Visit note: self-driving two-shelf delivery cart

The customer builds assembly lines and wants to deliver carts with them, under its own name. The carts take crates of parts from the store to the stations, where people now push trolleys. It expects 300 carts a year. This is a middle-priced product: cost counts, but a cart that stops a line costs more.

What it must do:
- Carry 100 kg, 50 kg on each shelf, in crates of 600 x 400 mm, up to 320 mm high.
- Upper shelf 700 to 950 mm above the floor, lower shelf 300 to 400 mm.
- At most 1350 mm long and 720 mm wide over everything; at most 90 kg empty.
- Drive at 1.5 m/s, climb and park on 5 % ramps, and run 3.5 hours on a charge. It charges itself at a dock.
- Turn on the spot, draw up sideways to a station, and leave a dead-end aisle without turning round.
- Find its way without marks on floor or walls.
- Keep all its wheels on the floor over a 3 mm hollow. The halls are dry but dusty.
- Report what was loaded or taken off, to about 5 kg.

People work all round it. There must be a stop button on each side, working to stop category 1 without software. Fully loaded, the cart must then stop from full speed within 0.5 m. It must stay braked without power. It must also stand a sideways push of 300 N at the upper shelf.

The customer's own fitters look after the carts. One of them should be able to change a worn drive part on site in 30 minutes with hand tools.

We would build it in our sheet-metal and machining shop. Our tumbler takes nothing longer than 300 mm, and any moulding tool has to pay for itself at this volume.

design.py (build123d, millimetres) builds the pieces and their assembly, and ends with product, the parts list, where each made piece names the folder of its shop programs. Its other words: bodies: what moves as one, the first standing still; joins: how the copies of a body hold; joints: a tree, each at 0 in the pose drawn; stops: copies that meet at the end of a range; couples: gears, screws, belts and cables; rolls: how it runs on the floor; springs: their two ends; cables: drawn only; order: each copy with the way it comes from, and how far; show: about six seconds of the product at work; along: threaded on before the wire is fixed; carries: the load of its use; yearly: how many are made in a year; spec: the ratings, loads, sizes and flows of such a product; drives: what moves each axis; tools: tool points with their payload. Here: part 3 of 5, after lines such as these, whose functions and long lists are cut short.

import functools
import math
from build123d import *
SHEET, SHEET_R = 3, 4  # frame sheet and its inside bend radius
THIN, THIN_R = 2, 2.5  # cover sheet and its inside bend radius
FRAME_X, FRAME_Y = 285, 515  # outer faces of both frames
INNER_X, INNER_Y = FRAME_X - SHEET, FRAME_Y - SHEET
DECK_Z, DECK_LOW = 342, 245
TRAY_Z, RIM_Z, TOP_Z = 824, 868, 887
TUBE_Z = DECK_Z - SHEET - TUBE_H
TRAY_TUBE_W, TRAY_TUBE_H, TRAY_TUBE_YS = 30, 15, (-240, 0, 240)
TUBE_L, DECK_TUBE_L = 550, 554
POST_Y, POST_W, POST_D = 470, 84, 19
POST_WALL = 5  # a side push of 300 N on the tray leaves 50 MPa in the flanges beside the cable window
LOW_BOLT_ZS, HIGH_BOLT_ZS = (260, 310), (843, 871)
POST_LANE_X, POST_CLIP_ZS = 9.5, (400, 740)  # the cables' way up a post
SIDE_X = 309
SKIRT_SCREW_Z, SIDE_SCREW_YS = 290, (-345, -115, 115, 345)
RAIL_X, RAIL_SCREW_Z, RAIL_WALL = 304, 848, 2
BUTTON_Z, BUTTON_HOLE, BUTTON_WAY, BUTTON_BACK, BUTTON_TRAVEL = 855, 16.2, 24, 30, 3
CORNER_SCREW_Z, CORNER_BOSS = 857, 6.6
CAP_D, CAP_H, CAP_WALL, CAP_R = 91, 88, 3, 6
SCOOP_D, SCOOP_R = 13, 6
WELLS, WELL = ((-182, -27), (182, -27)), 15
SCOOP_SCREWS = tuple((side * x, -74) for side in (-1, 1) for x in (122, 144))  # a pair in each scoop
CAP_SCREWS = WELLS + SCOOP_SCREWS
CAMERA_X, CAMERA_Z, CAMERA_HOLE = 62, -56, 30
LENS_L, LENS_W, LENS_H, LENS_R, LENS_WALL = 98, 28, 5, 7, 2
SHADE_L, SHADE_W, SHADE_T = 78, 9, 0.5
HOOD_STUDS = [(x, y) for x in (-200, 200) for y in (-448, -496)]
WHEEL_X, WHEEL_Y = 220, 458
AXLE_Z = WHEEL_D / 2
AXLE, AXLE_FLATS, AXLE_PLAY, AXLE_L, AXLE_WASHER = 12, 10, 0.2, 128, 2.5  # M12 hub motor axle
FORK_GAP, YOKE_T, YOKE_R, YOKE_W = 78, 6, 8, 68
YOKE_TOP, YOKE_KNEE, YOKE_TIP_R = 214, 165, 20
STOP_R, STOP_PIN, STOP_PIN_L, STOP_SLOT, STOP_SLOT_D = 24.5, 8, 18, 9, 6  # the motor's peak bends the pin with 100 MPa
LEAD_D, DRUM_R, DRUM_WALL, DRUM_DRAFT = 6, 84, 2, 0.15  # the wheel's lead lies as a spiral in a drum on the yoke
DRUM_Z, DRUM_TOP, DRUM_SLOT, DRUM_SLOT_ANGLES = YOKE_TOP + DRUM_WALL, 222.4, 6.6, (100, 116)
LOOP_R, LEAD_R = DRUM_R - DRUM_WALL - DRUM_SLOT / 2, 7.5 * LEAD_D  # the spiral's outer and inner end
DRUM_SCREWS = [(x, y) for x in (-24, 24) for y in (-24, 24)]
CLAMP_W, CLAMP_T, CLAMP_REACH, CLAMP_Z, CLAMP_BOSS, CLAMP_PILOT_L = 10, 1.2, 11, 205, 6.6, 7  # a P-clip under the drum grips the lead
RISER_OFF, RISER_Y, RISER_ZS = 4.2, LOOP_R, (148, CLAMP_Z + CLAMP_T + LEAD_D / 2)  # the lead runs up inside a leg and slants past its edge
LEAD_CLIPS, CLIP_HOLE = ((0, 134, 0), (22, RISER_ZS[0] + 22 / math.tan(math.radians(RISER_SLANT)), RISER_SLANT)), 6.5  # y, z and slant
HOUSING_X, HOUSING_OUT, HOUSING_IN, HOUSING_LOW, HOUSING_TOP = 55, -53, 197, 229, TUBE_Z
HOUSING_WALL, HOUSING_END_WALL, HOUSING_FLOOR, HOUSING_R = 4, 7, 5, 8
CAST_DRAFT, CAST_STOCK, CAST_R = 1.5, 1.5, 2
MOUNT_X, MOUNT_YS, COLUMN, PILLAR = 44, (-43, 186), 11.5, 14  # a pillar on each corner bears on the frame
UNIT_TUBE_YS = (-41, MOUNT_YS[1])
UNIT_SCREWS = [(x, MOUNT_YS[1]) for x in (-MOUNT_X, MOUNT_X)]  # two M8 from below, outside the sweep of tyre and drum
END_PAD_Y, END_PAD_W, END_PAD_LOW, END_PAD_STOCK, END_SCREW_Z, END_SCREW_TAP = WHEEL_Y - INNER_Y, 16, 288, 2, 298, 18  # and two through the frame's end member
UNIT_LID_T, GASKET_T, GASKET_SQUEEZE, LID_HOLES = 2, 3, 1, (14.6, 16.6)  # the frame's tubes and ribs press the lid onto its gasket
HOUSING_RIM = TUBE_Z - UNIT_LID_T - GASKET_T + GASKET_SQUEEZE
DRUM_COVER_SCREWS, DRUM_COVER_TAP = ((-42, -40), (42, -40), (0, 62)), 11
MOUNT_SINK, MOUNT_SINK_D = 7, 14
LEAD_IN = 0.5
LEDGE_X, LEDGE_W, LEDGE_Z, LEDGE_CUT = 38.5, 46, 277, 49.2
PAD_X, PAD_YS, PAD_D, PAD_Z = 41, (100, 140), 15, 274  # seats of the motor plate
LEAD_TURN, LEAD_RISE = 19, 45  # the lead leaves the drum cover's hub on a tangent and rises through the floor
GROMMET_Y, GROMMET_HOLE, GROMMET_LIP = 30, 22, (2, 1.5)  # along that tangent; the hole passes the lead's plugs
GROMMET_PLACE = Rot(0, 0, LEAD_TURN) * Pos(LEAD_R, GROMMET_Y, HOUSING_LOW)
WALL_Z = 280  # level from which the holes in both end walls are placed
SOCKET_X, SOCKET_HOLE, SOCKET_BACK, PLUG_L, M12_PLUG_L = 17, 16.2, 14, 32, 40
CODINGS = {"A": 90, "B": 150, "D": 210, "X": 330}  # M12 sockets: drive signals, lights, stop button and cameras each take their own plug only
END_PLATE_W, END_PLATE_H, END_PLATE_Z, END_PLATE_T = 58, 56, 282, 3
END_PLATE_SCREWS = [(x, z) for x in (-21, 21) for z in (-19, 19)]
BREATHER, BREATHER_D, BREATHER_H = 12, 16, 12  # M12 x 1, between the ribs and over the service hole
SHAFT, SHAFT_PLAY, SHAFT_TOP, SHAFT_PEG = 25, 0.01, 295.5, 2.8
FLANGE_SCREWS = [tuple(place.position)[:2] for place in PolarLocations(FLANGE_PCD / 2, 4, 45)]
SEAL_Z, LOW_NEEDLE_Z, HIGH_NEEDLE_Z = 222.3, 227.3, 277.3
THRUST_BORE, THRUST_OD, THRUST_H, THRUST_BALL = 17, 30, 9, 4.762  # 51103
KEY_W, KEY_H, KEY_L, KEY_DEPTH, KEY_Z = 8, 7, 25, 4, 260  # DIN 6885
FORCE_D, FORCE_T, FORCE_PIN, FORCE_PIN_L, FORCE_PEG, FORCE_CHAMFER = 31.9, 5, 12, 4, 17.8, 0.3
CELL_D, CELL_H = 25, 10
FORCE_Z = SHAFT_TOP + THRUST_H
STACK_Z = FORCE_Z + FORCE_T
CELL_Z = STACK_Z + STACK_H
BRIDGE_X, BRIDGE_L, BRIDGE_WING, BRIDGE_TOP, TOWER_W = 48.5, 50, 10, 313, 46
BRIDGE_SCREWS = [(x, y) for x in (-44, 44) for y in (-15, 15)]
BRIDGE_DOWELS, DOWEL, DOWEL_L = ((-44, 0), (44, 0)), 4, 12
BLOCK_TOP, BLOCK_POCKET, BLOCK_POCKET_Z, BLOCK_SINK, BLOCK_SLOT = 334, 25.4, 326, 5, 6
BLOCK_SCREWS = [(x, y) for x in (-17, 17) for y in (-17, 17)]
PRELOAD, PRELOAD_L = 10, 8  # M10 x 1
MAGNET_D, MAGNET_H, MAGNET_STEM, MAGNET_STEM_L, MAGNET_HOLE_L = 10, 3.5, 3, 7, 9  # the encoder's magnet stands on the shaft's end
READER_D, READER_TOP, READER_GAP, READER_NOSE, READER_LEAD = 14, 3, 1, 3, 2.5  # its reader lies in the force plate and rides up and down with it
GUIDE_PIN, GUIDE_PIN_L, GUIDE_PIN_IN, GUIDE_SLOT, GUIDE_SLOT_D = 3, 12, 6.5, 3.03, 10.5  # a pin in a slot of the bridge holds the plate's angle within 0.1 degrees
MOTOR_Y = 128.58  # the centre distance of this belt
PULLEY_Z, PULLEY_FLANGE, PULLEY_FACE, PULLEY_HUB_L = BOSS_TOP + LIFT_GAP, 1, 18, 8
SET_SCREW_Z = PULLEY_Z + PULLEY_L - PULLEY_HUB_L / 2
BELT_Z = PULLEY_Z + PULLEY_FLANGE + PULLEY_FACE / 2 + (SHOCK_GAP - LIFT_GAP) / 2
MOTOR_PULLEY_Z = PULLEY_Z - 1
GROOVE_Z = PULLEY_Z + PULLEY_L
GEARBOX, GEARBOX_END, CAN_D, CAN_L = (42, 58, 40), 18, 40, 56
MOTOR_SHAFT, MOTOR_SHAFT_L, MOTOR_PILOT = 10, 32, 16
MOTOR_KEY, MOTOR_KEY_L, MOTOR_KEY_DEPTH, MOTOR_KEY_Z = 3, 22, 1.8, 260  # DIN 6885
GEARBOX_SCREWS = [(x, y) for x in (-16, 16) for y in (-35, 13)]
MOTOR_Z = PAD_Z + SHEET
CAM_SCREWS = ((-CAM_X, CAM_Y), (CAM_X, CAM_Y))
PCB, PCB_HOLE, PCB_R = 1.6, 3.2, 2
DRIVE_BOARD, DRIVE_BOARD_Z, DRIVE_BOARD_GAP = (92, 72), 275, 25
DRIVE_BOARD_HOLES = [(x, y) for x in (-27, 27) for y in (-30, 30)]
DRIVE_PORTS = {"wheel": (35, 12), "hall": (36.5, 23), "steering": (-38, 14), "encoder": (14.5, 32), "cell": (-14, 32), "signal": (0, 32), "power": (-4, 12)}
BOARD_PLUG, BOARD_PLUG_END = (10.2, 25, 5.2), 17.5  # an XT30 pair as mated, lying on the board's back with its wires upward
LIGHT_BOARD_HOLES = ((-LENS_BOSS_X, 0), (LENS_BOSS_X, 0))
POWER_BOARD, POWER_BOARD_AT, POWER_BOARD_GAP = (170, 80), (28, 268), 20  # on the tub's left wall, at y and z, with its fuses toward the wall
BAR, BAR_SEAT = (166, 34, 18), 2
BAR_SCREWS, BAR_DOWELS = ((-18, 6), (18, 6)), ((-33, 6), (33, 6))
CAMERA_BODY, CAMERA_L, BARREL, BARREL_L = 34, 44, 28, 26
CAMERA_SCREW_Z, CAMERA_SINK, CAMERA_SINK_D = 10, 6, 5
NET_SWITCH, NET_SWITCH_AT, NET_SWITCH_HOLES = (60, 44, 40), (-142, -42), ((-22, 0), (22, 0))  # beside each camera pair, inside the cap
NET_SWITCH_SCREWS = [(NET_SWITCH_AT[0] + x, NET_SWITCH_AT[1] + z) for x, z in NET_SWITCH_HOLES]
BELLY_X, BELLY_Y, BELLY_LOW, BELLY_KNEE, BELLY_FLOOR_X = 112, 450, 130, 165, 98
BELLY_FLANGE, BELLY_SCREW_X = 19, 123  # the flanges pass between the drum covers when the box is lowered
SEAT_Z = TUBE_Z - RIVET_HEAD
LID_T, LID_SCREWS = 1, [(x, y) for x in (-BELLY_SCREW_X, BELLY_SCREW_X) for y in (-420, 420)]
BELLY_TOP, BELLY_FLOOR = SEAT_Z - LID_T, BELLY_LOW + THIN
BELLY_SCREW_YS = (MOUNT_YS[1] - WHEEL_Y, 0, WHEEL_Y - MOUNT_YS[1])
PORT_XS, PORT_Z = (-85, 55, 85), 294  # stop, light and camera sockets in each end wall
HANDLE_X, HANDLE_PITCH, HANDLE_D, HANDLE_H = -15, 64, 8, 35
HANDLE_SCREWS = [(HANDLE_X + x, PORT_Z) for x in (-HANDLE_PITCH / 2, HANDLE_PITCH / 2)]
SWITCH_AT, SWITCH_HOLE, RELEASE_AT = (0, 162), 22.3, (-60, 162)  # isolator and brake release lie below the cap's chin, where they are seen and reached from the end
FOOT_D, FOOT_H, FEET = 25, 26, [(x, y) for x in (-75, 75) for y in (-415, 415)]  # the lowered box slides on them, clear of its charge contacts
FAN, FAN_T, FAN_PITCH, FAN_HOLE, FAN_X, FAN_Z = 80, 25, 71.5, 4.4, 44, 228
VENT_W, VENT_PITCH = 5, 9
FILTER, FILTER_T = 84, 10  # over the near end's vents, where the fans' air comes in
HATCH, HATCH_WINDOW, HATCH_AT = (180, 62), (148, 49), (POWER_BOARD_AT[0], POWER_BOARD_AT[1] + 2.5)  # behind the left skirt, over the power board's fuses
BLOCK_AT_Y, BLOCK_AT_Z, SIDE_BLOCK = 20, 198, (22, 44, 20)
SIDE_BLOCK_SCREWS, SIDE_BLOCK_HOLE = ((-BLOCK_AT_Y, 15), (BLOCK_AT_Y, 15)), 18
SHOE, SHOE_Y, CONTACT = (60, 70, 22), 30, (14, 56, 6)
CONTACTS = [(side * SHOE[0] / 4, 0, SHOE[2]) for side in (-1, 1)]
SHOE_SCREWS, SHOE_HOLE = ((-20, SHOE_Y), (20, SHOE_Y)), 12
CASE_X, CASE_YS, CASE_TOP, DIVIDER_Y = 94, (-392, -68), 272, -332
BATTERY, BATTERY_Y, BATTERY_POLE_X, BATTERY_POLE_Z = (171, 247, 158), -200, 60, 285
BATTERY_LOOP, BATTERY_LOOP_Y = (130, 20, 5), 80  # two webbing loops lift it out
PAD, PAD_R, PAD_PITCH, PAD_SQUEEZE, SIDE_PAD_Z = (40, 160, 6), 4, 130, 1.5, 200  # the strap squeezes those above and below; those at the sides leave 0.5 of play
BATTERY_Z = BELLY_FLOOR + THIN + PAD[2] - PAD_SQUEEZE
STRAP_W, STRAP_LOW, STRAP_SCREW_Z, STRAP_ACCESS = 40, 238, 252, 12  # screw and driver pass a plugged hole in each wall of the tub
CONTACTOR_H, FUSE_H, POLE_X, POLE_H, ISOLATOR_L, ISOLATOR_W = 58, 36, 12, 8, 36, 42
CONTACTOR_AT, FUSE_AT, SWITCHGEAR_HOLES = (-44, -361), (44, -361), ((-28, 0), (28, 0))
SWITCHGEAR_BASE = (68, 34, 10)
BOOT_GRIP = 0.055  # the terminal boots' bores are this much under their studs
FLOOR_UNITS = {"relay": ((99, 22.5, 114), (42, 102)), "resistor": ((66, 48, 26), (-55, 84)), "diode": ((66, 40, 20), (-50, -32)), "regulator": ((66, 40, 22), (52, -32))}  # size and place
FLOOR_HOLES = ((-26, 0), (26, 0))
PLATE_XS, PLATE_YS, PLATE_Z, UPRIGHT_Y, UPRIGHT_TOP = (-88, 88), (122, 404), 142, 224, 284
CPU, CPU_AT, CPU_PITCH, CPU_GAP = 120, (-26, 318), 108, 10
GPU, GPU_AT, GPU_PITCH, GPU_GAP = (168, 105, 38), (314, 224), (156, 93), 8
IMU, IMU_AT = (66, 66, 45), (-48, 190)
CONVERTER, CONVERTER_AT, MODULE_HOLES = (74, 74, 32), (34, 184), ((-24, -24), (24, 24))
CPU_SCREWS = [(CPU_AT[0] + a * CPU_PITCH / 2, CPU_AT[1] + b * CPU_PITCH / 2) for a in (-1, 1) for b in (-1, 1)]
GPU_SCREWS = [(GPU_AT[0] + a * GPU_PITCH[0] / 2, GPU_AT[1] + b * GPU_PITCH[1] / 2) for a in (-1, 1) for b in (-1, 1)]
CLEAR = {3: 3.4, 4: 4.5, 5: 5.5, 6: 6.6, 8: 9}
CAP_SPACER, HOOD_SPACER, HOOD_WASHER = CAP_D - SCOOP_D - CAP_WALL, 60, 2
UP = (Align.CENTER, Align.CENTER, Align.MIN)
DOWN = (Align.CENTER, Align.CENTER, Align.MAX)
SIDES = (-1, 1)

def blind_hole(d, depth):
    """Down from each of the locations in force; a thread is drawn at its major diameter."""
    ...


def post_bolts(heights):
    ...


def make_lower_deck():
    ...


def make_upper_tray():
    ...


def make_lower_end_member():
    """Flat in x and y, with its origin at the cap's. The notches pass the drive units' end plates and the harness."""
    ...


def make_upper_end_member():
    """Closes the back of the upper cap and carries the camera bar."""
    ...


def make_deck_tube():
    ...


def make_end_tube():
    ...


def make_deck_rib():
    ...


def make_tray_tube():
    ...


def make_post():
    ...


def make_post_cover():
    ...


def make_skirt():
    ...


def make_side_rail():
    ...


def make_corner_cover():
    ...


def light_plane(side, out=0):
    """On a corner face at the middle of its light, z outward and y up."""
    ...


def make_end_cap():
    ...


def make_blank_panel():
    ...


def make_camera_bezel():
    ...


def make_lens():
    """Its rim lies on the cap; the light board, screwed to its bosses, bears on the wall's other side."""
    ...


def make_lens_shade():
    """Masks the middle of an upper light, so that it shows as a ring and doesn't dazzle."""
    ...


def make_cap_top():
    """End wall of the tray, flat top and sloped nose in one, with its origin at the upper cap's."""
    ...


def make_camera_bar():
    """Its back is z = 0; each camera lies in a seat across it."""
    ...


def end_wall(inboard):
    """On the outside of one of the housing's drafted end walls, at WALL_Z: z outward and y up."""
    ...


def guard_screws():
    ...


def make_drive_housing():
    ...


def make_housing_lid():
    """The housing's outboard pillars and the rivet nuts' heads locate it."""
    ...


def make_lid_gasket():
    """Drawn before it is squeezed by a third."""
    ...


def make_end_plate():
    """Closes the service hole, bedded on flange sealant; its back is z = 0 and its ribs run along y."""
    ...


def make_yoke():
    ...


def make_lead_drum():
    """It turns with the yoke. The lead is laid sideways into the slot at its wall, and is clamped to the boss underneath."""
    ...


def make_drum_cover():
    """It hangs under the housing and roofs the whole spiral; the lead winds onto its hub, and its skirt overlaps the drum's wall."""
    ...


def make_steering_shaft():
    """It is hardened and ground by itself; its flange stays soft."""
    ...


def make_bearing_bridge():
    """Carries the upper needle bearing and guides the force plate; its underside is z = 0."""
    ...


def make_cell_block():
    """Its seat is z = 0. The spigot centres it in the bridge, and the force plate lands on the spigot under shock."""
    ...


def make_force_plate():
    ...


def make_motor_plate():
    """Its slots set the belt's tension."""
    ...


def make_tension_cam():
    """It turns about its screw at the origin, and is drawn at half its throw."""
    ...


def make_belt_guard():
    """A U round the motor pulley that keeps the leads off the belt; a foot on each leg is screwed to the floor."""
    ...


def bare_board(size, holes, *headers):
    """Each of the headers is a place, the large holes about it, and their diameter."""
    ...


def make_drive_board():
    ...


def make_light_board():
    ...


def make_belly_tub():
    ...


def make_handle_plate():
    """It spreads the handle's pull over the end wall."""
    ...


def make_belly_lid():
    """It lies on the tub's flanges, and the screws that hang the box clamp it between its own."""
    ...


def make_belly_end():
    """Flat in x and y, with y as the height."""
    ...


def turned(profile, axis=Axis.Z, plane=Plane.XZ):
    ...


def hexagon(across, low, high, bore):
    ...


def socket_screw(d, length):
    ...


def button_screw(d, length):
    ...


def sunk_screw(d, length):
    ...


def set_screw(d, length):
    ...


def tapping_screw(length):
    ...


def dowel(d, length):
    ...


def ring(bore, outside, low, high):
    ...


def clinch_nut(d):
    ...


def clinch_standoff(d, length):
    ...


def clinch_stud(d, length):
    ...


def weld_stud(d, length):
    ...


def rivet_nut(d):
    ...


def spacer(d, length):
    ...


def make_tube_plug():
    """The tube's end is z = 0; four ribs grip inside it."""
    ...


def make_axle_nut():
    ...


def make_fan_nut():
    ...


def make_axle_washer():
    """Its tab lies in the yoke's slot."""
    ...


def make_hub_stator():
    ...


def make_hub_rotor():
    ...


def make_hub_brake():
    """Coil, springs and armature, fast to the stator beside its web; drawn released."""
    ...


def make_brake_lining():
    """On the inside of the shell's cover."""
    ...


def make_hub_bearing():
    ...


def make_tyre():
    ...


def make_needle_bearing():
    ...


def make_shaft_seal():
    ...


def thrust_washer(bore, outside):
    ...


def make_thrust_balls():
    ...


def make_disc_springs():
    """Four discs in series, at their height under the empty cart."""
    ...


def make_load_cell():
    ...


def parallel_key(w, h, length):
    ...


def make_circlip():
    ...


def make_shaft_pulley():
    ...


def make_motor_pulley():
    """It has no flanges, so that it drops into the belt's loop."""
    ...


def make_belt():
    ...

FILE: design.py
def make_encoder_magnet():
    """Its holder stands on z = 0, with the stem downward."""
    return turned([(0, -MAGNET_STEM_L), (MAGNET_STEM / 2, -MAGNET_STEM_L), (MAGNET_STEM / 2, 0), (MAGNET_D / 2, 0), (MAGNET_D / 2, MAGNET_H), (0, MAGNET_H)])


def make_encoder_reader():
    """It hangs from z = 0; the nose that its lead leaves by clocks it."""
    with BuildPart() as reader:
        with BuildSketch():
            Circle(READER_D / 2)
            Rectangle(FORCE_PEG / 2, READER_NOSE, align=(Align.MIN, Align.CENTER))
        extrude(amount=SHAFT_PEG + MAGNET_H + READER_GAP - THRUST_H - READER_TOP)
    return reader.part


def make_gearmotor():
    """Its mounting face is z = 0, with the output downward and the can toward -y."""
    with BuildPart() as motor:
        with Locations((0, GEARBOX_END, 0)):
            Box(*GEARBOX, align=(Align.CENTER, Align.MAX, Align.MIN))
        fillet(motor.edges().filter_by(Axis.Z), 4)
        with Locations(Location((0, GEARBOX_END - GEARBOX[1], GEARBOX[2] / 2), (90, 0, 0))):
            Cylinder(CAN_D / 2 - 0.5, CAN_L, align=UP)
        fillet(motor.faces().sort_by(Axis.Y)[0].edges(), 2)
        Cylinder(MOTOR_PILOT / 2, SHEET - 1, align=DOWN)
        Cylinder(MOTOR_SHAFT / 2 + 0.05, 2 * (GEARBOX[2] - 5), mode=Mode.SUBTRACT)
        with Locations(*GEARBOX_SCREWS):
            Cylinder(4 / 2, 8, align=UP, mode=Mode.SUBTRACT)
    return motor.part


def make_gearmotor_shaft():
    with BuildPart() as shaft:
        with Locations((0, 0, -MOTOR_SHAFT_L)):
            Cylinder(MOTOR_SHAFT / 2, MOTOR_SHAFT_L + GEARBOX[2] - 5.1, align=UP)
            chamfer(shaft.edges().filter_by(GeomType.CIRCLE), LEAD_IN)
        with BuildSketch(Plane.XZ.offset(MOTOR_SHAFT / 2 - MOTOR_KEY_DEPTH)):
            with Locations((0, MOTOR_KEY_Z - MOTOR_Z)):
                SlotOverall(MOTOR_KEY_L, MOTOR_KEY, rotation=90)
        extrude(amount=MOTOR_KEY_DEPTH, mode=Mode.SUBTRACT)
    return shaft.part


def make_lead_grommet():
    """The floor's underside is z = 0, and the lead rises through it toward +y."""
    r, (lip, thick) = GROMMET_HOLE / 2, GROMMET_LIP
    with BuildPart() as grommet:
        add(turned([(0, -thick), (r + lip, -thick), (r + lip, 0), (r, 0), (r, HOUSING_FLOOR), (r + lip, HOUSING_FLOOR), (r + lip, HOUSING_FLOOR + thick), (0, HOUSING_FLOOR + thick)]))
        with Locations(Location((0, 0, HOUSING_FLOOR / 2), (LEAD_RISE - 90, 0, 0))):
            Cylinder(LEAD_D / 2 + 0.05, GROMMET_HOLE, mode=Mode.SUBTRACT)
            Cone(LEAD_D / 2 + 2, LEAD_D / 2, r, align=DOWN, mode=Mode.SUBTRACT)
    return grommet.part


def make_breather():
    """It stands on z = 0, with its thread downward."""
    with BuildPart() as breather:
        add(turned([(3, -6), (BREATHER / 2, -6), (BREATHER / 2, 0), (BREATHER_D / 2, 0), (BREATHER_D / 2, BREATHER_H), (0, BREATHER_H), (0, 6), (3, 6)]))
        fillet(breather.faces().sort_by(Axis.Z)[-1].edges(), 2)
        with Locations(Location((0, 0, 3), (90, 0, 0))):
            Cylinder(1.5, BREATHER_D, mode=Mode.SUBTRACT)
    return breather.part


def make_lead_clip():
    """Its barbed stem goes down into the hole from z = 0, and the lead snaps in along y."""
    with BuildPart() as clip:
        with BuildSketch(Plane.XZ):
            with Locations((0, RISER_OFF)):
                Circle(RISER_OFF)
            Rectangle(2 * RISER_OFF, RISER_OFF, align=(Align.CENTER, Align.MIN))
            with Locations((0, RISER_OFF)):
                Circle(3.05, mode=Mode.SUBTRACT)
                Rectangle(4, RISER_OFF, align=(Align.CENTER, Align.MIN), mode=Mode.SUBTRACT)
        extrude(amount=3, both=True)
        barbs = [p for z in (-1.5, -3, -4.5) for p in ((2.2, z), (CLIP_HOLE / 2, z), (CLIP_HOLE / 2, z - 0.5))]
        add(turned([(0, 0), (2.2, 0), *barbs, (2.2, -YOKE_T), (0, -YOKE_T)]))
    return clip.part


def make_lead_clamp():
    """A P-clip drawn shut, lying on z = 0: the lead runs along x, and the screw stands toward -y."""
    r = LEAD_D / 2 + CLAMP_T
    with BuildPart() as clip:
        with BuildSketch(Plane.YZ):
            with Locations((0, r)):
                Circle(r)
            Rectangle(CLAMP_REACH + CLAMP_W / 2, 2 * CLAMP_T, align=(Align.MAX, Align.MIN))
            with Locations((0, r)):
                Circle(LEAD_D / 2, mode=Mode.SUBTRACT)
        extrude(amount=CLAMP_W / 2, both=True)
        fillet(clip.edges().filter_by(Axis.Z).group_by(Axis.Y)[0], 0.4 * CLAMP_W)
        with Locations((0, -CLAMP_REACH)):
            Cylinder(CLEAR[3] / 2, 2 * CLAMP_T, align=UP, mode=Mode.SUBTRACT)
    return clip.part


def make_access_plug():
    """The wall's outside is z = 0."""
    r, (lip, thick) = STRAP_ACCESS / 2, GROMMET_LIP
    return turned([(0, thick), (r + lip, thick), (r + lip, 0), (r, 0), (r, -THIN), (r + lip / 2, -THIN), (r, -THIN - lip), (r - thick, -THIN - lip), (r - thick, 0), (0, 0)])


def make_post_clip():
    """Its adhesive base is z = 0, and the cables run along y."""
    middle = POST_LANE_X - POST_WALL
    with BuildPart() as clip:
        Box(25, 25, 1.2, align=UP)
        with BuildSketch(Plane.XZ):
            with Locations((0, middle)):
                RectangleRounded(19, 2 * middle, 2)
                RectangleRounded(16, 6.2, 1, mode=Mode.SUBTRACT)
                Rectangle(4, middle, align=(Align.CENTER, Align.MIN), mode=Mode.SUBTRACT)
        extrude(amount=4, both=True)
    return clip.part


def make_socket():
    """M16 round socket; its flange lies on the wall at z = 0."""
    with BuildPart() as socket:
        add(turned([(0, -SOCKET_BACK), (6.5, -SOCKET_BACK), (6.5, -10), (8, -10), (8, 0), (10, 0), (10, 2), (8, 2), (8, 9), (6, 9), (6, 2), (0, 2)]))
        with Locations((0, 6, 2)):
            Box(1.6, 2, 7, align=UP)  # the key
    return socket.part


def make_socket_nut():
    return hexagon(19, 0, 3, 16)


def make_plug():
    with BuildPart() as plug:
        add(turned([(0, 2.5), (5.9, 2.5), (5.9, 9), (8, 9), (8, 3), (9.5, 3), (9.5, 13), (8, 13), (8, 26), (5.5, PLUG_L), (0, PLUG_L)]))
        with Locations((0, 6, 2)):
            Box(1.8, 2.2, 7, align=UP, mode=Mode.SUBTRACT)
    return plug.part


def make_socket_cap():
    return turned([(8, 3), (9.5, 3), (9.5, 10.5), (9, 11), (0, 11), (0, 9), (8, 9)])


def m12_socket(coding):
    """IEC 61076-2, with an M16 thread in the wall and its flange on z = 0; the coding's key is only indicated"""
    with BuildPart() as socket:
        add(turned([(0, -SOCKET_BACK), (6.5, -SOCKET_BACK), (6.5, -10), (8, -10), (8, 0), (10, 0), (10, 4), (6, 4), (6, -5), (4.2, -5), (4.2, 3.5), (0, 3.5)]))
        with PolarLocations(4.2, 1, CODINGS[coding]):
            Box(1.6, 1.1, 10, mode=Mode.SUBTRACT)
    return socket.part


def m12_plug(coding):
    with BuildPart() as plug:
        add(turned([(0, 4), (4.35, 4), (4.35, -4.5), (6, -4.5), (6, 4.5), (7.5, 4.5), (7.5, 14), (7, 14), (7, 30), (4.5, M12_PLUG_L), (0, M12_PLUG_L)]))
        with PolarLocations(4.2, 1, CODINGS[coding]):
            Box(1, 0.8, 8)
    return plug.part


def make_board_plug():
    """The board's back is z = 0, the header's middle is the origin, and the wires leave toward +y."""
    with BuildPart() as pair:
        with Locations((0, BOARD_PLUG_END, 0)):
            Box(*BOARD_PLUG, align=(Align.CENTER, Align.MAX, Align.MAX))
        chamfer(pair.edges().filter_by(Axis.Y).group_by(Axis.X)[0], 1.2)  # the key
    return pair.part


def make_button_body():
    """For a 16.2 hole, with its collar on z = 0."""
    with BuildPart() as body:
        add(turned([(0, -10), (8, -10), (8, 0), (11, 0), (11, 2), (10, 3), (6.1, 3), (6.1, -5), (0, -5)]))
        with Locations((0, 0, -10)):
            Box(11, 11, BUTTON_BACK - 10, align=DOWN)
    return body.part


def make_button_nut():
    return ring(16, 21, 0, 4)


def button_head(d, top):
    with BuildPart() as head:
        with Locations((0, 0, 3 + BUTTON_TRAVEL)):
            Cylinder(d / 2, top - 3 - BUTTON_TRAVEL, align=UP)
        fillet(head.faces().sort_by(Axis.Z)[-1].edges(), 0.6 * (top - 3 - BUTTON_TRAVEL))
        with Locations((0, 0, BUTTON_TRAVEL - 5)):
            Cylinder(6, 8, align=UP)
    return head.part


def make_camera():
    """Its back is z = 0."""
    with BuildPart() as camera:
        Box(CAMERA_BODY, CAMERA_BODY, CAMERA_L, align=UP)
        fillet(camera.edges().filter_by(Axis.Z), 3)
        r, front = BARREL / 2, CAMERA_L + BARREL_L
        add(turned([(0, CAMERA_L), (r, CAMERA_L), (r, front - 3), (r - 2.5, front), (r - 4, front), (r - 4, front - 3), (0, front - 3)]))
        with Locations((0, -CAMERA_SCREW_Z, 0), (0, CAMERA_SCREW_Z, 0)):
            Cylinder(3 / 2, 7, align=UP, mode=Mode.SUBTRACT)
    return camera.part


def make_camera_glass():
    with BuildPart() as glass:
        Cylinder(BARREL / 2 - 4, 3, align=UP)
        fillet(glass.faces().sort_by(Axis.Z)[-1].edges(), 1.5)
    return glass.part


def module(size, screws, r=3, thread=4):
    """A boxed unit that stands on z = 0, with tapped holes in its underside."""
    with BuildPart() as box:
        Box(*size, align=UP)
        fillet(box.edges().filter_by(Axis.Z), r)
        with Locations(*screws):
            Cylinder(thread / 2, 9, align=UP, mode=Mode.SUBTRACT)
    return box.part


def make_inertial_unit():
    with BuildPart() as unit:
        add(module(IMU, MODULE_HOLES))
        with Locations(Location((12, -IMU[1] / 2, 24), (90, 0, 0))):
            Cylinder(6, 7, align=UP)
        with Locations(Location((-14, -IMU[1] / 2, IMU[2] / 2), (90, 0, 0))):
            Cylinder(14, 1, align=UP)  # the round cover
    return unit.part


def make_converter():
    with BuildPart() as unit:
        add(module(CONVERTER, MODULE_HOLES))
        with Locations((0, 0, CONVERTER[2])):
            with GridLocations(9, 0, 7, 1):
                Box(5, CONVERTER[1], 10, align=DOWN, mode=Mode.SUBTRACT)
    return unit.part


def make_processor():
    with BuildPart() as board:
        add(bare_board((CPU, CPU), [(x - CPU_AT[0], y - CPU_AT[1]) for x, y in CPU_SCREWS]))
        with Locations((0, 0, PCB)):
            Cylinder(36, 38, align=UP)  # the cooler
            with Locations((0, -CPU / 2 + 9, 0)):
                Box(86, 16, 15, align=UP)  # the ports
        with Locations((0, 0, PCB + 38)):
            Cylinder(32, 10, align=DOWN, mode=Mode.SUBTRACT)
            with Locations((0, 0, -10)):
                Cylinder(13, 9, align=UP)
    return board.part

def make_graphics_card():
    with BuildPart() as card:
        add(bare_board(GPU[:2], [(y - GPU_AT[0], z - GPU_AT[1]) for y, z in GPU_SCREWS]))
        with Locations((0, 0, PCB)):
            Box(GPU[0] - 24, GPU[1], GPU[2] - PCB, align=UP)  # the shroud
        with Locations((28, 0, GPU[2])):
            Cylinder(38, 12, align=DOWN, mode=Mode.SUBTRACT)
            with Locations((0, 0, -12)):
                Cylinder(14, 11, align=UP)
        with Locations((-40, 0, GPU[2])):
            Box(44, 56, 3, align=DOWN, mode=Mode.SUBTRACT)  # the window over the heat sink
    return card.part


def make_battery():
    with BuildPart() as battery:
        Box(*BATTERY, align=UP)
        fillet(battery.edges(), 4)
        with Locations(*[Location((side * BATTERY_POLE_X, -BATTERY[1] / 2, BATTERY_POLE_Z - BATTERY_Z), (90, 0, 0)) for side in SIDES]):
            Cylinder(6, POLE_H, align=UP)
        with Locations((0, -BATTERY_LOOP_Y, BATTERY[2]), (0, BATTERY_LOOP_Y, BATTERY[2])):
            Box(*BATTERY_LOOP, align=UP)
            Box(BATTERY_LOOP[0] - 30, BATTERY_LOOP[1], BATTERY_LOOP[2] - 2, align=UP, mode=Mode.SUBTRACT)
    return battery.part


def terminal_boot(stud):
    """It is stretched over a stud that stands on z = 0, and covers the lug on it."""
    r = (stud - BOOT_GRIP * stud) / 2
    return turned([(r, 0), (r + 3, 0), (r + 3, POLE_H + 1), (5, POLE_H + 5), (3.6, POLE_H + 5), (3.6, POLE_H), (r, POLE_H)])


def make_contactor():
    with BuildPart() as contactor:
        add(module(SWITCHGEAR_BASE, SWITCHGEAR_HOLES))
        Cylinder(21, CONTACTOR_H, align=UP)
        with Locations(*[(side * POLE_X, 0, CONTACTOR_H) for side in SIDES]):
            Cylinder(4, POLE_H, align=UP)
    return contactor.part


def make_main_fuse():
    """Its three studs lie under the cover."""
    with BuildPart() as holder:
        add(module(SWITCHGEAR_BASE, SWITCHGEAR_HOLES))
        Box(46, SWITCHGEAR_BASE[1], FUSE_H, align=UP)
        fillet(holder.faces().sort_by(Axis.Z)[-1].edges(), 2)
    return holder.part


def floor_unit(name):
    return module(FLOOR_UNITS[name][0], FLOOR_HOLES, 1.5)


def make_brake_resistor():
    size = FLOOR_UNITS["resistor"][0]
    with BuildPart() as resistor:
        add(floor_unit("resistor"))
        with Locations((0, 0, size[2])):
            with GridLocations(0, 7, 1, 6):
                Box(size[0], 3.5, 4, align=DOWN, mode=Mode.SUBTRACT)
    return resistor.part


def make_handle():
    """Its feet stand on z = 0."""
    x, top = HANDLE_PITCH / 2, HANDLE_H - HANDLE_D / 2
    with BuildPart() as handle:
        with BuildLine(Plane.XZ):
            FilletPolyline((-x, 0), (-x, top), (x, top), (x, 0), radius=1.5 * HANDLE_D)
        with BuildSketch():
            with Locations((-x, 0)):
                Circle(HANDLE_D / 2)
        sweep()
        with Locations((-x, 0), (x, 0)):
            Cylinder(4 / 2, 12, align=UP, mode=Mode.SUBTRACT)
    return handle.part


def make_foot():
    """It hangs from z = 0."""
    with BuildPart() as foot:
        Cylinder(FOOT_D / 2, FOOT_H, align=DOWN)
        fillet(foot.faces().sort_by(Axis.Z)[0].edges(), 5)
        blind_hole(5, 14)
    return foot.part


def make_isolator():
    """For a 22.3 hole, fitted from behind; the wall's inside is z = 0."""
    with BuildPart() as body:
        Box(ISOLATOR_W, ISOLATOR_W, ISOLATOR_L, align=DOWN)
        fillet(body.edges().filter_by(Axis.Z), 5)
        Cylinder(11, 10, align=UP)
        Cylinder(4.05, 20, mode=Mode.SUBTRACT)
    return body.part


def make_isolator_handle():
    with BuildPart() as handle:
        Cylinder(4, 20)
        with Locations((0, 0, 10)):
            Cylinder(10, 5, align=UP)
            Box(44, 8, 16, align=UP)
    return handle.part


def make_panel_nut():
    return hexagon(27, 0, 4, 22)


def make_antenna():
    """For a 22.3 hole, with its base on z = 0."""
    return turned([(0, -12), (11, -12), (11, 0), (16, 0), (16, 6), (9, 12), (7, 44), (4, 47), (0, 47)])


def make_fan():
    with BuildPart() as frame:
        Box(FAN, FAN, FAN_T, align=UP)
        fillet(frame.edges().filter_by(Axis.Z), 4)
        Cylinder(FAN / 2 - 2, FAN_T, align=UP, mode=Mode.SUBTRACT)
        Cylinder(16, 3, align=UP)
        Box(FAN - 2, 4, 3, align=UP)
        Box(4, FAN - 2, 3, align=UP)
        Cylinder(4, 18, align=UP)
        with GridLocations(FAN_PITCH, FAN_PITCH, 2, 2):
            Cylinder(FAN_HOLE / 2, FAN_T, align=UP, mode=Mode.SUBTRACT)
    return frame.part


def make_fan_rotor():
    with BuildPart() as rotor:
        with Locations((0, 0, 4)):
            Cylinder(16, FAN_T - 6, align=UP)
            Cylinder(4.05, 14.1, align=UP, mode=Mode.SUBTRACT)
        with Locations((0, 0, 13.5)):
            with PolarLocations(25, 7):
                Box(21, 20, 1.2, rotation=(40, 0, 0))
    return rotor.part


def make_fan_filter():
    """A foam mat in a frame with a snap-on grille; its back is z = 0."""
    with BuildPart() as frame:
        Box(FILTER, FILTER, FILTER_T, align=UP)
        fillet(frame.edges().filter_by(Axis.Z), 4)
        with Locations((0, 0, FILTER_T)):
            with GridLocations(0, VENT_PITCH, 1, 7):
                Box(FILTER - 16, VENT_W, 2, align=DOWN, mode=Mode.SUBTRACT)
    return frame.part


def make_side_block():
    """Two outlets for the drive units on one flange, which lies on z = 0."""
    with BuildPart() as block:
        Box(2 * BLOCK_AT_Y + SIDE_BLOCK[0], SIDE_BLOCK[1], 2, align=UP)
        with GridLocations(2 * BLOCK_AT_Y, 0, 2, 1):
            Box(*SIDE_BLOCK, align=UP)
        with Locations(*SIDE_BLOCK_SCREWS):
            Cylinder(4 / 2, 9, align=UP, mode=Mode.SUBTRACT)
    return block.part


def make_charge_shoe():
    with BuildPart() as shoe:
        add(module(SHOE, [(x, y - SHOE_Y) for x, y in SHOE_SCREWS]))
        chamfer(shoe.faces().sort_by(Axis.Z)[-1].edges(), 2)
        with Locations(*CONTACTS):
            Box(*CONTACT, mode=Mode.SUBTRACT)
    return shoe.part


def make_charge_contact():
    with BuildPart() as contact:
        Box(*CONTACT)
        chamfer(contact.faces().sort_by(Axis.Z)[-1].edges(), 2)
    return contact.part


# ---------------------------------------------------------------- places


def facing(point, way):
    """A place at point whose z runs along way."""
    return Location(Plane(point, z_dir=way))


def on(plane, spots, out=0, flip=False):
    """Places on a plane, out in front of it; flip turns them to face into it."""
    return [Location(plane) * Location((x, y, out), (180 * flip, 0, 0)) for x, y in spots]


def level(z, spots, flip=False):
    return on(Plane.XY, spots, z, flip)


def copies(piece, frames, places=(Location(),)):
    return [frame * place * piece for frame in frames for place in places]


HERE = [Location()]
ENDS = [Rot(0, 0, 0), Rot(0, 0, 180)]  # the near end or the right side, then the far end or the left side
UNITS = [end * Pos(side * WHEEL_X, -WHEEL_Y, 0) for end in ENDS for side in SIDES]
CORNERS = ["near left", "near right", "far right", "far left"]
POSTS = [end * Pos(FRAME_X, side * POST_Y, 0) for end in ENDS for side in SIDES]
LOW_CAPS, HIGH_CAPS = ([end * Pos(0, -FRAME_Y, z) for end in ENDS] for z in (DECK_Z, TOP_Z))
CAPS = LOW_CAPS + HIGH_CAPS
LIGHTS = [cap * Location(light_plane(side)) for cap in CAPS for side in SIDES]
TAIL_LIGHTS, HEAD_LIGHTS = LIGHTS[0:2] + LIGHTS[4:6], LIGHTS[2:4] + LIGHTS[6:8]
BUTTONS = [post * facing((SIDE_X - FRAME_X, 0, BUTTON_Z), (1, 0, 0)) for post in POSTS]
GO_BUTTONS, STOP_BUTTONS, STOP_POSTS = BUTTONS[0::2], BUTTONS[1::2], POSTS[1::2]
CAP_FACE = Plane.XZ  # in a cap's frame: across, up and forward
BAR_PLACE = Location(CAP_FACE) * Pos(0, CAMERA_Z, 0)
CAMERAS = [BAR_PLACE * Pos(side * CAMERA_X, 0, BAR[2] - BAR_SEAT) for side in SIDES]
IN_WALL, OUT_WALL = end_wall(True), end_wall(False)
POWER_SOCKET, SIGNAL_SOCKET = on(IN_WALL, [(-SOCKET_X, 0), (SOCKET_X, 0)])
BOARD_POSTS = [(x, y + DRIVE_BOARD_Z - WALL_Z) for x, y in DRIVE_BOARD_HOLES]
IN_WALL_T = HOUSING_WALL * math.cos(math.radians(CAST_DRAFT))
DRIVE_BOARD_PLACE = Location(IN_WALL) * Location((0, DRIVE_BOARD_Z - WALL_Z, -IN_WALL_T - DRIVE_BOARD_GAP), (0, 180, 0))
END_PLATE_PLACE = Location(OUT_WALL) * Pos(0, END_PLATE_Z - WALL_Z, 0)
END_SCREW_PLACES = on(Plane.XZ, [(side * MOUNT_X, END_SCREW_Z) for side in SIDES], SHEET - END_PAD_Y)
CLAMP_PLACE = Pos(0, LOOP_R, CLAMP_Z)
CAM_PLACES = [Location((x, y, PAD_Z), (0, 0, 180 * (x > 0))) for x, y in CAM_SCREWS]
PAD_SCREWS = [(side * PAD_X, y) for side in SIDES for y in PAD_YS]
LEGS = [Location(Plane((side * (FORK_GAP / 2 + YOKE_T), 0, AXLE_Z), (0, side, 0), (side, 0, 0))) for side in SIDES]
BELLY_WALL = Plane.XZ.offset(BELLY_Y)
STOP_PORT, LIGHT_PORT, CAMERA_PORT = on(BELLY_WALL, [(x, PORT_Z) for x in PORT_XS])
SWITCH_PLACE, RELEASE_PLACE = on(BELLY_WALL, [SWITCH_AT, RELEASE_AT])
CHARGE_PORT = ENDS[1] * RELEASE_PLACE
BELLY_PORTS = [end * port for end in ENDS for port in (STOP_PORT, LIGHT_PORT, CAMERA_PORT)] + [CHARGE_PORT]
FANS = [ENDS[1] * place for place in on(BELLY_WALL, [(-FAN_X, FAN_Z), (FAN_X, FAN_Z)], -THIN, True)]
FAN_HOLES = [(a * FAN_PITCH / 2, b * FAN_PITCH / 2) for a in SIDES for b in SIDES]
SIDE_BLOCK_PLACE = Location(Plane((BELLY_X, 0, BLOCK_AT_Z), (0, 1, 0), (1, 0, 0)))
POWER_BOARD_PLACE = Location(Plane((POWER_BOARD_GAP - BELLY_X, *POWER_BOARD_AT), (0, 1, 0), (1, 0, 0)))
HATCH_PLACE = Location(Plane((-BELLY_X, *HATCH_AT), (0, -1, 0), (-1, 0, 0)))
ACCESS_PLACES = [facing((side * BELLY_X, BATTERY_Y, STRAP_SCREW_Z), (side, 0, 0)) for side in SIDES]
GPU_PLACE = Location(Plane((PLATE_XS[1] - GPU_GAP, *GPU_AT), (0, -1, 0), (-1, 0, 0)))
GPU_HOLES = [(y - GPU_AT[0], z - GPU_AT[1]) for y, z in GPU_SCREWS]
SHOE_PLACE = Location((0, SHOE_Y, BELLY_LOW), (0, 180, 0))
CASE_FLOOR, PLATE_TOP = BELLY_FLOOR + THIN, PLATE_Z + THIN
FLOOR_PLACES = {name: Pos(*spot, BELLY_FLOOR) for name, (_, spot) in FLOOR_UNITS.items()}
POLES = [facing((side * BATTERY_POLE_X, BATTERY_Y - BATTERY[1] / 2, BATTERY_POLE_Z), (0, -1, 0)) for side in SIDES]
STUDS = level(CASE_FLOOR + CONTACTOR_H, [(CONTACTOR_AT[0] + side * POLE_X, CONTACTOR_AT[1]) for side in SIDES])
BATTERY_PADS = level(CASE_FLOOR, [(0, BATTERY_Y + side * PAD_PITCH / 2) for side in SIDES])
BATTERY_PADS += [Location(Plane((side * (CASE_X - THIN), BATTERY_Y, SIDE_PAD_Z), (0, 1, 0), (-side, 0, 0))) for side in SIDES]
BATTERY_PADS += [Location(Plane((0, y, SIDE_PAD_Z), (1, 0, 0), (0, side, 0))) for side, y in zip(SIDES, (CASE_YS[1] - THIN, DIVIDER_Y + THIN))]
BATTERY_PADS += level(BATTERY_Z + BATTERY[2] - PAD_SQUEEZE, [(0, BATTERY_Y)])

if __name__ == "__main__":
    clinch_5, lens, button_body = clinch_nut(5), make_lens(), make_button_body()
    socket, socket_nut, pin = make_socket(), make_socket_nut(), dowel(DOWEL, DOWEL_L)
    assembly = Compound(children=[
        make_lower_deck(),  # Lower deck-1
        *copies(make_lower_end_member(), LOW_CAPS, on(CAP_FACE, [(0, 0)], -SHEET)),  # Lower end member
        *copies(make_deck_tube(), HERE, level(TUBE_Z, [(0, y) for y in BELLY_SCREW_YS])),  # Deck tube
        *copies(make_end_tube(), ENDS, [Pos(0, UNIT_TUBE_YS[0] - WHEEL_Y, TUBE_Z)]),  # End tube
        *copies(make_deck_rib(), UNITS, [Location((side * MOUNT_X, sum(UNIT_TUBE_YS) / 2, TUBE_Z), (0, 0, 90)) for side in SIDES]),  # Deck rib
        *copies(rivet_nut(8), UNITS, level(TUBE_Z, UNIT_SCREWS, True)),  # Unit rivet nut
        *copies(rivet_nut(6), ENDS, level(TUBE_Z, [(BELLY_SCREW_X, y) for y in BELLY_SCREW_YS], True)),  # Belly rivet nut
        *copies(clinch_standoff(5, 25), ENDS, on(Plane.YZ, [(y, SKIRT_SCREW_Z) for y in SIDE_SCREW_YS], INNER_X)),  # Skirt standoff
        make_upper_tray(),  # Upper tray-1
        *copies(make_upper_end_member(), HIGH_CAPS, on(CAP_FACE, [(0, 0)], -SHEET)),  # Upper end member
        *copies(make_tray_tube(), HERE, level(TRAY_Z - SHEET - TRAY_TUBE_H, [(0, y) for y in TRAY_TUBE_YS])),  # Tray tube
        *copies(make_tube_plug(), ENDS, on(Plane.YZ, [(y, TRAY_Z - SHEET - TRAY_TUBE_H / 2) for y in TRAY_TUBE_YS], TUBE_L / 2)),  # Tube plug
        *copies(clinch_standoff(5, 20), ENDS, on(Plane.YZ, [(y, RAIL_SCREW_Z) for y in SIDE_SCREW_YS], INNER_X)),  # Rail standoff
        *copies(clinch_nut(8), ENDS, on(Plane.YZ, post_bolts(LOW_BOLT_ZS), INNER_X, True)),  # Deck nut
        *copies(clinch_nut(8), ENDS, on(Plane.YZ, post_bolts(HIGH_BOLT_ZS), INNER_X, True)),  # Tray nut
        *copies(clinch_stud(5, 15), CAPS, on(CAP_FACE, CAP_SCREWS, -SHEET)),  # Cap stud
        *copies(make_post(), POSTS),  # Post
        *copies(socket_screw(8, 14), ENDS, on(Plane.YZ, post_bolts(LOW_BOLT_ZS), FRAME_X + POST_WALL)),  # Deck screw
        *copies(socket_screw(8, 14), ENDS, on(Plane.YZ, post_bolts(HIGH_BOLT_ZS), FRAME_X + POST_WALL)),  # Tray screw
        *copies(make_post_clip(), STOP_POSTS, on(Plane.YZ, [(0, z) for z in POST_CLIP_ZS], POST_WALL)),  # Post clip
        *copies(make_post_cover(), POSTS, [Pos(0, 0, DECK_Z)]),  # Post cover
        *copies(make_skirt(), ENDS),  # Side skirt
        *copies(button_screw(5, 12), ENDS, on(Plane.YZ, [(y, SKIRT_SCREW_Z) for y in SIDE_SCREW_YS], SIDE_X)),  # Skirt screw
        *copies(make_side_rail(), ENDS, [Pos(FRAME_X, 0, 0)]),  # Side rail
        *copies(button_screw(5, 12), ENDS, on(Plane.YZ, [(y, RAIL_SCREW_Z) for y in SIDE_SCREW_YS], RAIL_X)),  # Rail screw
        *copies(make_corner_cover(), POSTS, [Pos(0, 0, BUTTON_Z)]),  # Corner cover
        *copies(tapping_screw(16), ENDS, on(Plane.YZ, post_bolts([CORNER_SCREW_Z]), INNER_X, True)),  # Corner screw
        *copies(button_body, STOP_BUTTONS),  # Stop button
        *copies(button_head(26, 14), STOP_BUTTONS),  # Stop button head
        *copies(button_body, GO_BUTTONS),  # Go button
        *copies(button_head(21, 9), GO_BUTTONS),  # Go button head
        RELEASE_PLACE * button_body,  # Brake release switch-1
        RELEASE_PLACE * button_head(21, 9),  # Brake release head-1
        *copies(make_button_nut(), BUTTONS + [RELEASE_PLACE], level(-THIN, [(0, 0)], True)),  # Button nut
        *copies(make_end_cap(), CAPS),  # End cap
        *copies(spacer(5, CAP_SPACER), CAPS, on(CAP_FACE, CAP_SCREWS)),  # Cap spacer
        *copies(socket_screw(5, 12), CAPS, on(CAP_FACE, WELLS, CAP_D - SCOOP_D)),  # Cap screw
        *copies(button_screw(5, 12), CAPS, on(CAP_FACE, SCOOP_SCREWS, CAP_D - SCOOP_D)),  # Lower cap screw
        *copies(make_blank_panel(), LOW_CAPS, on(CAP_FACE, [(0, 0)], CAP_D)),  # Blank panel
        *copies(make_camera_bezel(), HIGH_CAPS, on(CAP_FACE, [(0, 0)], CAP_D)),  # Camera bezel
        *copies(lens, TAIL_LIGHTS),  # Tail lens
        *copies(lens, HEAD_LIGHTS),  # Head lens
        *copies(make_lens_shade(), LIGHTS[4:], [Pos(0, 0, LENS_H - SHADE_T)]),  # Lens shade
        *copies(make_light_board(), LIGHTS, [Pos(0, 0, -CAP_WALL - PCB)]),  # Light board
        *copies(tapping_screw(8), LIGHTS, level(-CAP_WALL - PCB, LIGHT_BOARD_HOLES, True)),  # Lens screw
        *copies(make_cap_top(), HIGH_CAPS),  # Cap top
        *copies(weld_stud(5, 16), ENDS, level(TOP_Z, HOOD_STUDS, True)),  # Top stud
        *copies(ring(5.3, 15, 0, HOOD_WASHER), ENDS, level(TRAY_Z + HOOD_SPACER, HOOD_STUDS)),  # Top washer
        *copies(spacer(5, HOOD_SPACER), ENDS, level(TRAY_Z, HOOD_STUDS)),  # Top spacer
        *copies(button_screw(5, 12), ENDS, level(TRAY_Z - SHEET, HOOD_STUDS, True)),  # Top screw
        *copies(make_camera_bar(), HIGH_CAPS, [BAR_PLACE]),  # Camera bar
        *copies(pin, HIGH_CAPS, on(Plane(BAR_PLACE), BAR_DOWELS, -SHEET)),  # Bar dowel
        *copies(clinch_5, HIGH_CAPS, on(Plane(BAR_PLACE), BAR_SCREWS, -SHEET, True)),  # Bar nut
        *copies(socket_screw(5, 25), HIGH_CAPS, on(Plane(BAR_PLACE), BAR_SCREWS, BAR[2])),  # Bar screw
        *copies(make_camera(), HIGH_CAPS, CAMERAS),  # Camera
        *copies(make_camera_glass(), HIGH_CAPS, [camera * Pos(0, 0, CAMERA_L + BARREL_L - 3) for camera in CAMERAS]),  # Camera glass
        *copies(socket_screw(3, 16), HIGH_CAPS, on(Plane(BAR_PLACE), [(a * CAMERA_X, b * CAMERA_SCREW_Z) for a in SIDES for b in SIDES], CAMERA_SINK_D, True)),  # Camera screw
        *copies(module(NET_SWITCH, NET_SWITCH_HOLES), HIGH_CAPS, on(CAP_FACE, [NET_SWITCH_AT])),  # Camera switch
        *copies(button_screw(4, 10), HIGH_CAPS, on(CAP_FACE, NET_SWITCH_SCREWS, -SHEET, True)),  # Camera switch screw
        *copies(make_drive_housing(), UNITS),  # Drive housing
        *copies(make_housing_lid(), UNITS),  # Housing lid
        *copies(make_lid_gasket(), UNITS, [Pos(0, 0, HOUSING_RIM - GASKET_SQUEEZE)]),  # Lid gasket
        *copies(socket_screw(8, 100), UNITS, level(HOUSING_LOW + MOUNT_SINK, UNIT_SCREWS, True)),  # Unit screw
        *copies(socket_screw(8, 16), UNITS, END_SCREW_PLACES),  # Unit end screw
        *copies(make_needle_bearing(), UNITS, [Pos(0, 0, LOW_NEEDLE_Z), Pos(0, 0, HIGH_NEEDLE_Z)]),  # Needle bearing
        *copies(make_shaft_seal(), UNITS, [Pos(0, 0, SEAL_Z)]),  # Shaft seal
        *copies(make_lead_grommet(), UNITS, [GROMMET_PLACE]),  # Lead grommet
        *copies(socket, UNITS, [POWER_SOCKET]),  # Unit socket
        *copies(m12_socket("A"), UNITS, [SIGNAL_SOCKET]),  # Signal socket
        *copies(socket_nut, UNITS, [place * Location((0, 0, -IN_WALL_T), (180, 0, 30)) for place in (POWER_SOCKET, SIGNAL_SOCKET)]),  # Unit socket nut
        *copies(make_plug(), UNITS, [POWER_SOCKET]),  # Unit plug
        *copies(m12_plug("A"), UNITS, [SIGNAL_SOCKET]),  # Signal plug
        *copies(make_drive_board(), UNITS, [DRIVE_BOARD_PLACE]),  # Drive board
        *copies(make_board_plug(), UNITS, [DRIVE_BOARD_PLACE * Pos(*DRIVE_PORTS["power"])]),  # Board power plug
        *copies(spacer(3, DRIVE_BOARD_GAP), UNITS, on(IN_WALL, BOARD_POSTS, -IN_WALL_T, True)),  # Board spacer
        *copies(socket_screw(3, 8), UNITS, on(Plane(DRIVE_BOARD_PLACE), DRIVE_BOARD_HOLES, PCB)),  # Board screw
        *copies(socket_screw(3, 10), UNITS, on(IN_WALL, BOARD_POSTS)),  # Wall screw
        *copies(make_end_plate(), UNITS, [END_PLATE_PLACE]),  # Ribbed end plate
        *copies(button_screw(4, 10), UNITS, on(Plane(END_PLATE_PLACE), END_PLATE_SCREWS, END_PLATE_T)),  # End plate screw
        *copies(make_breather(), UNITS, [END_PLATE_PLACE * Pos(0, SET_SCREW_Z - END_PLATE_Z, END_PLATE_T)]),  # Breather
        *copies(make_belt_guard(), UNITS),  # Belt guard
        *copies(button_screw(4, 6), UNITS, [place * Pos(0, 0, THIN) for place in guard_screws()]),  # Guard screw
        *copies(make_yoke(), UNITS),  # Yoke
        *copies(make_steering_shaft(), UNITS),  # Steering shaft
        *copies(sunk_screw(6, 12), UNITS, level(YOKE_TOP - YOKE_T, FLANGE_SCREWS, True)),  # Flange screw
        *copies(make_lead_drum(), UNITS),  # Lead drum
        *copies(button_screw(4, 8), UNITS, level(DRUM_Z, DRUM_SCREWS)),  # Drum screw
        *copies(make_lead_clamp(), UNITS, [CLAMP_PLACE]),  # Lead clamp
        *copies(tapping_screw(8), UNITS, on(Plane(CLAMP_PLACE), [(0, -CLAMP_REACH)], 0, True)),  # Lead clamp screw
        *copies(make_drum_cover(), UNITS),  # Drum cover
        *copies(button_screw(4, 8), UNITS, level(HOUSING_LOW - DRUM_WALL, DRUM_COVER_SCREWS, True)),  # Drum cover screw
        *copies(dowel(STOP_PIN, STOP_PIN_L), UNITS, [Pos(0, STOP_R, YOKE_TOP - YOKE_T)]),  # Stop pin
        *copies(make_lead_clip(), UNITS, [Location(Plane((FORK_GAP / 2, y, z), (0, -1, 0), (-1, 0, 0))) * Rot(0, 0, slant) for y, z, slant in LEAD_CLIPS]),  # Lead clip
        *copies(parallel_key(KEY_W, KEY_H, KEY_L), UNITS, on(Plane.XZ, [(0, KEY_Z)], SHAFT / 2 - KEY_DEPTH)),  # Key
        *copies(make_shaft_pulley(), UNITS, [Pos(0, 0, PULLEY_Z)]),  # Shaft pulley
        *copies(set_screw(5, 6), UNITS, on(Plane.XZ, [(0, SET_SCREW_Z)], SHAFT / 2 - KEY_DEPTH + KEY_H + 6)),  # Shaft pulley set screw
        *copies(make_encoder_magnet(), UNITS, [Pos(0, 0, SHAFT_TOP + SHAFT_PEG)]),  # Encoder magnet
        *copies(make_circlip(), UNITS, [Location((0, 0, GROOVE_Z), (0, 0, 180))]),  # Circlip
        *copies(make_belt(), UNITS, [Location((0, 0, BELT_Z), (0, 0, 90))]),  # Steering belt
        *copies(make_motor_plate(), UNITS, [Pos(0, 0, PAD_Z)]),  # Motor plate
        *copies(button_screw(6, 12), UNITS, level(MOTOR_Z, PAD_SCREWS)),  # Motor plate screw
        *copies(make_tension_cam(), UNITS, CAM_PLACES),  # Tension cam
        *copies(button_screw(5, 12), UNITS, level(MOTOR_Z, CAM_SCREWS)),  # Cam screw
        *copies(make_gearmotor(), UNITS, [Pos(0, MOTOR_Y, MOTOR_Z)]),  # Steering gearmotor
        *copies(make_gearmotor_shaft(), UNITS, [Pos(0, MOTOR_Y, MOTOR_Z)]),  # Gearmotor shaft
        *copies(button_screw(4, 10), UNITS, level(PAD_Z, [(x, MOTOR_Y + y) for x, y in GEARBOX_SCREWS], True)),  # Gearmotor screw
        *copies(parallel_key(MOTOR_KEY, MOTOR_KEY, MOTOR_KEY_L), UNITS, on(Plane.XZ, [(0, MOTOR_KEY_Z)], MOTOR_SHAFT / 2 - MOTOR_KEY_DEPTH - MOTOR_Y)),  # Motor key
        *copies(make_motor_pulley(), UNITS, [Pos(0, MOTOR_Y, MOTOR_PULLEY_Z)]),  # Motor pulley
        *copies(set_screw(4, 4), UNITS, on(Plane.XZ, [(0, SET_SCREW_Z - PULLEY_Z + MOTOR_PULLEY_Z)], MOTOR_SHAFT / 2 - MOTOR_KEY_DEPTH + MOTOR_KEY + 4 - MOTOR_Y)),  # Motor pulley set screw
        *copies(make_bearing_bridge(), UNITS, [Pos(0, 0, LEDGE_Z)]),  # Bearing bridge
        *copies(pin, UNITS, level(LEDGE_Z - DOWEL_L / 2 - 1, BRIDGE_DOWELS)),  # Bridge dowel
        *copies(socket_screw(5, 20), UNITS, level(LEDGE_Z + BRIDGE_WING, BRIDGE_SCREWS)),  # Bridge screw
        *copies(thrust_washer(THRUST_BORE, THRUST_OD - 0.2), UNITS, [Pos(0, 0, SHAFT_TOP)]),  # Thrust bearing shaft washer
        *copies(make_thrust_balls(), UNITS, [Pos(0, 0, SHAFT_TOP + THRUST_H / 2)]),  # Thrust bearing balls
        *copies(thrust_washer(THRUST_BORE + 1, THRUST_OD), UNITS, level(FORCE_Z, [(0, 0)], True)),  # Thrust bearing housing washer
        *copies(make_force_plate(), UNITS, [Pos(0, 0, FORCE_Z)]),  # Force plate
        *copies(make_encoder_reader(), UNITS, [Pos(0, 0, FORCE_Z + READER_TOP)]),  # Encoder reader
        *copies(dowel(GUIDE_PIN, GUIDE_PIN_L), UNITS, [facing((GUIDE_PIN_IN - FORCE_D / 2, 0, FORCE_Z + FORCE_T / 2), (-1, 0, 0))]),  # Guide pin
        *copies(make_disc_springs(), UNITS, [Pos(0, 0, STACK_Z)]),  # Disc spring stack
        *copies(make_load_cell(), UNITS, [Pos(0, 0, CELL_Z)]),  # Load cell
        *copies(make_cell_block(), UNITS, [Pos(0, 0, BRIDGE_TOP)]),  # Cell block

        *copies(socket_screw(4, 25), UNITS, level(BLOCK_TOP - BLOCK_SINK, BLOCK_SCREWS)),  # Cell block screw
        *copies(set_screw(PRELOAD, PRELOAD_L), UNITS, [Pos(0, 0, CELL_Z + CELL_H + PRELOAD_L)]),  # Preload screw
        *copies(make_hub_stator(), UNITS, [Pos(0, 0, AXLE_Z)]),  # Hub motor stator
        *copies(make_hub_rotor(), UNITS, [Pos(0, 0, AXLE_Z)]),  # Hub motor rotor
        *copies(make_hub_brake(), UNITS, [Pos(0, 0, AXLE_Z)]),  # Hub motor brake
        *copies(make_brake_lining(), UNITS, [Pos(0, 0, AXLE_Z)]),  # Hub motor brake lining
        *copies(make_hub_bearing(), UNITS, [facing((side * 18, 0, AXLE_Z), (side, 0, 0)) for side in SIDES]),  # Hub motor bearing
        *copies(make_tyre(), UNITS, [Pos(0, 0, AXLE_Z)]),  # Tyre
        *copies(make_axle_washer(), UNITS, LEGS),  # Axle washer
        *copies(make_axle_nut(), UNITS, [leg * Pos(0, 0, AXLE_WASHER) for leg in LEGS]),  # Axle nut
        make_belly_tub(),  # Belly tub-1
        *copies(make_belly_end(), ENDS, on(BELLY_WALL, [(0, 0)], -THIN)),  # Belly end
        *copies(socket_screw(6, 20), ENDS, level(BELLY_TOP - THIN, [(BELLY_SCREW_X, y) for y in BELLY_SCREW_YS], True)),  # Belly screw
        Pos(0, 0, BELLY_TOP) * make_belly_lid(),  # Belly lid-1
        *copies(clinch_nut(4), HERE, level(BELLY_TOP - THIN, LID_SCREWS, True)),  # Lid nut
        *copies(button_screw(4, 6), HERE, level(SEAT_Z, LID_SCREWS)),  # Lid screw
        *copies(make_handle_plate(), ENDS, on(BELLY_WALL, [(HANDLE_X, PORT_Z)])),  # Handle plate
        *copies(make_handle(), ENDS, on(BELLY_WALL, [(HANDLE_X, PORT_Z)], THIN)),  # Belly handle
        *copies(button_screw(4, 12), ENDS, on(BELLY_WALL, HANDLE_SCREWS, -THIN, True)),  # Handle screw
        *copies(make_foot(), HERE, level(BELLY_LOW, FEET)),  # Belly foot
        *copies(button_screw(5, 12), HERE, level(BELLY_FLOOR, FEET)),  # Foot screw
        *copies(m12_socket("D"), ENDS, [STOP_PORT]),  # Belly socket
        *copies(m12_socket("B"), ENDS, [LIGHT_PORT]),  # Light socket
        *copies(m12_socket("X"), ENDS, [CAMERA_PORT]),  # Camera socket
        CHARGE_PORT * socket,  # Charge socket-1
        CHARGE_PORT * make_socket_cap(),  # Charge socket cap-1
        *copies(socket_nut, BELLY_PORTS, [Location((0, 0, -THIN), (180, 0, 30))]),  # Belly socket nut
        *copies(m12_plug("D"), ENDS, [STOP_PORT]),  # Belly plug
        *copies(m12_plug("B"), ENDS, [LIGHT_PORT]),  # Light plug
        *copies(m12_plug("X"), ENDS, [CAMERA_PORT]),  # Camera plug
        SWITCH_PLACE * Pos(0, 0, -THIN) * make_isolator(),  # Isolator-1
        SWITCH_PLACE * Pos(0, 0, -THIN) * make_isolator_handle(),  # Isolator handle-1
        ENDS[1] * SWITCH_PLACE * make_antenna(),  # Antenna-1
        *copies(make_panel_nut(), HERE, [SWITCH_PLACE, ENDS[1] * SWITCH_PLACE * Location((0, 0, -THIN), (180, 0, 0))]),  # Panel nut
        *copies(make_fan(), FANS),  # Fan
        *copies(make_fan_rotor(), FANS),  # Fan rotor
        *copies(button_screw(4, 35), FANS, level(-THIN, FAN_HOLES, True)),  # Fan screw
        *copies(make_fan_nut(), FANS, level(FAN_T, FAN_HOLES)),  # Fan nut
        *copies(make_fan_filter(), HERE, on(BELLY_WALL, [(-FAN_X, FAN_Z), (FAN_X, FAN_Z)])),  # Fan filter
        *copies(make_side_block(), ENDS, [SIDE_BLOCK_PLACE]),  # Drive outlet block
        *copies(button_screw(4, 10), ENDS, on(Plane(SIDE_BLOCK_PLACE), SIDE_BLOCK_SCREWS, -THIN, True)),  # Outlet screw
        SHOE_PLACE * make_charge_shoe(),  # Charge shoe-1
        *copies(make_charge_contact(), [SHOE_PLACE], [Pos(*spot) for spot in CONTACTS]),  # Charge contact
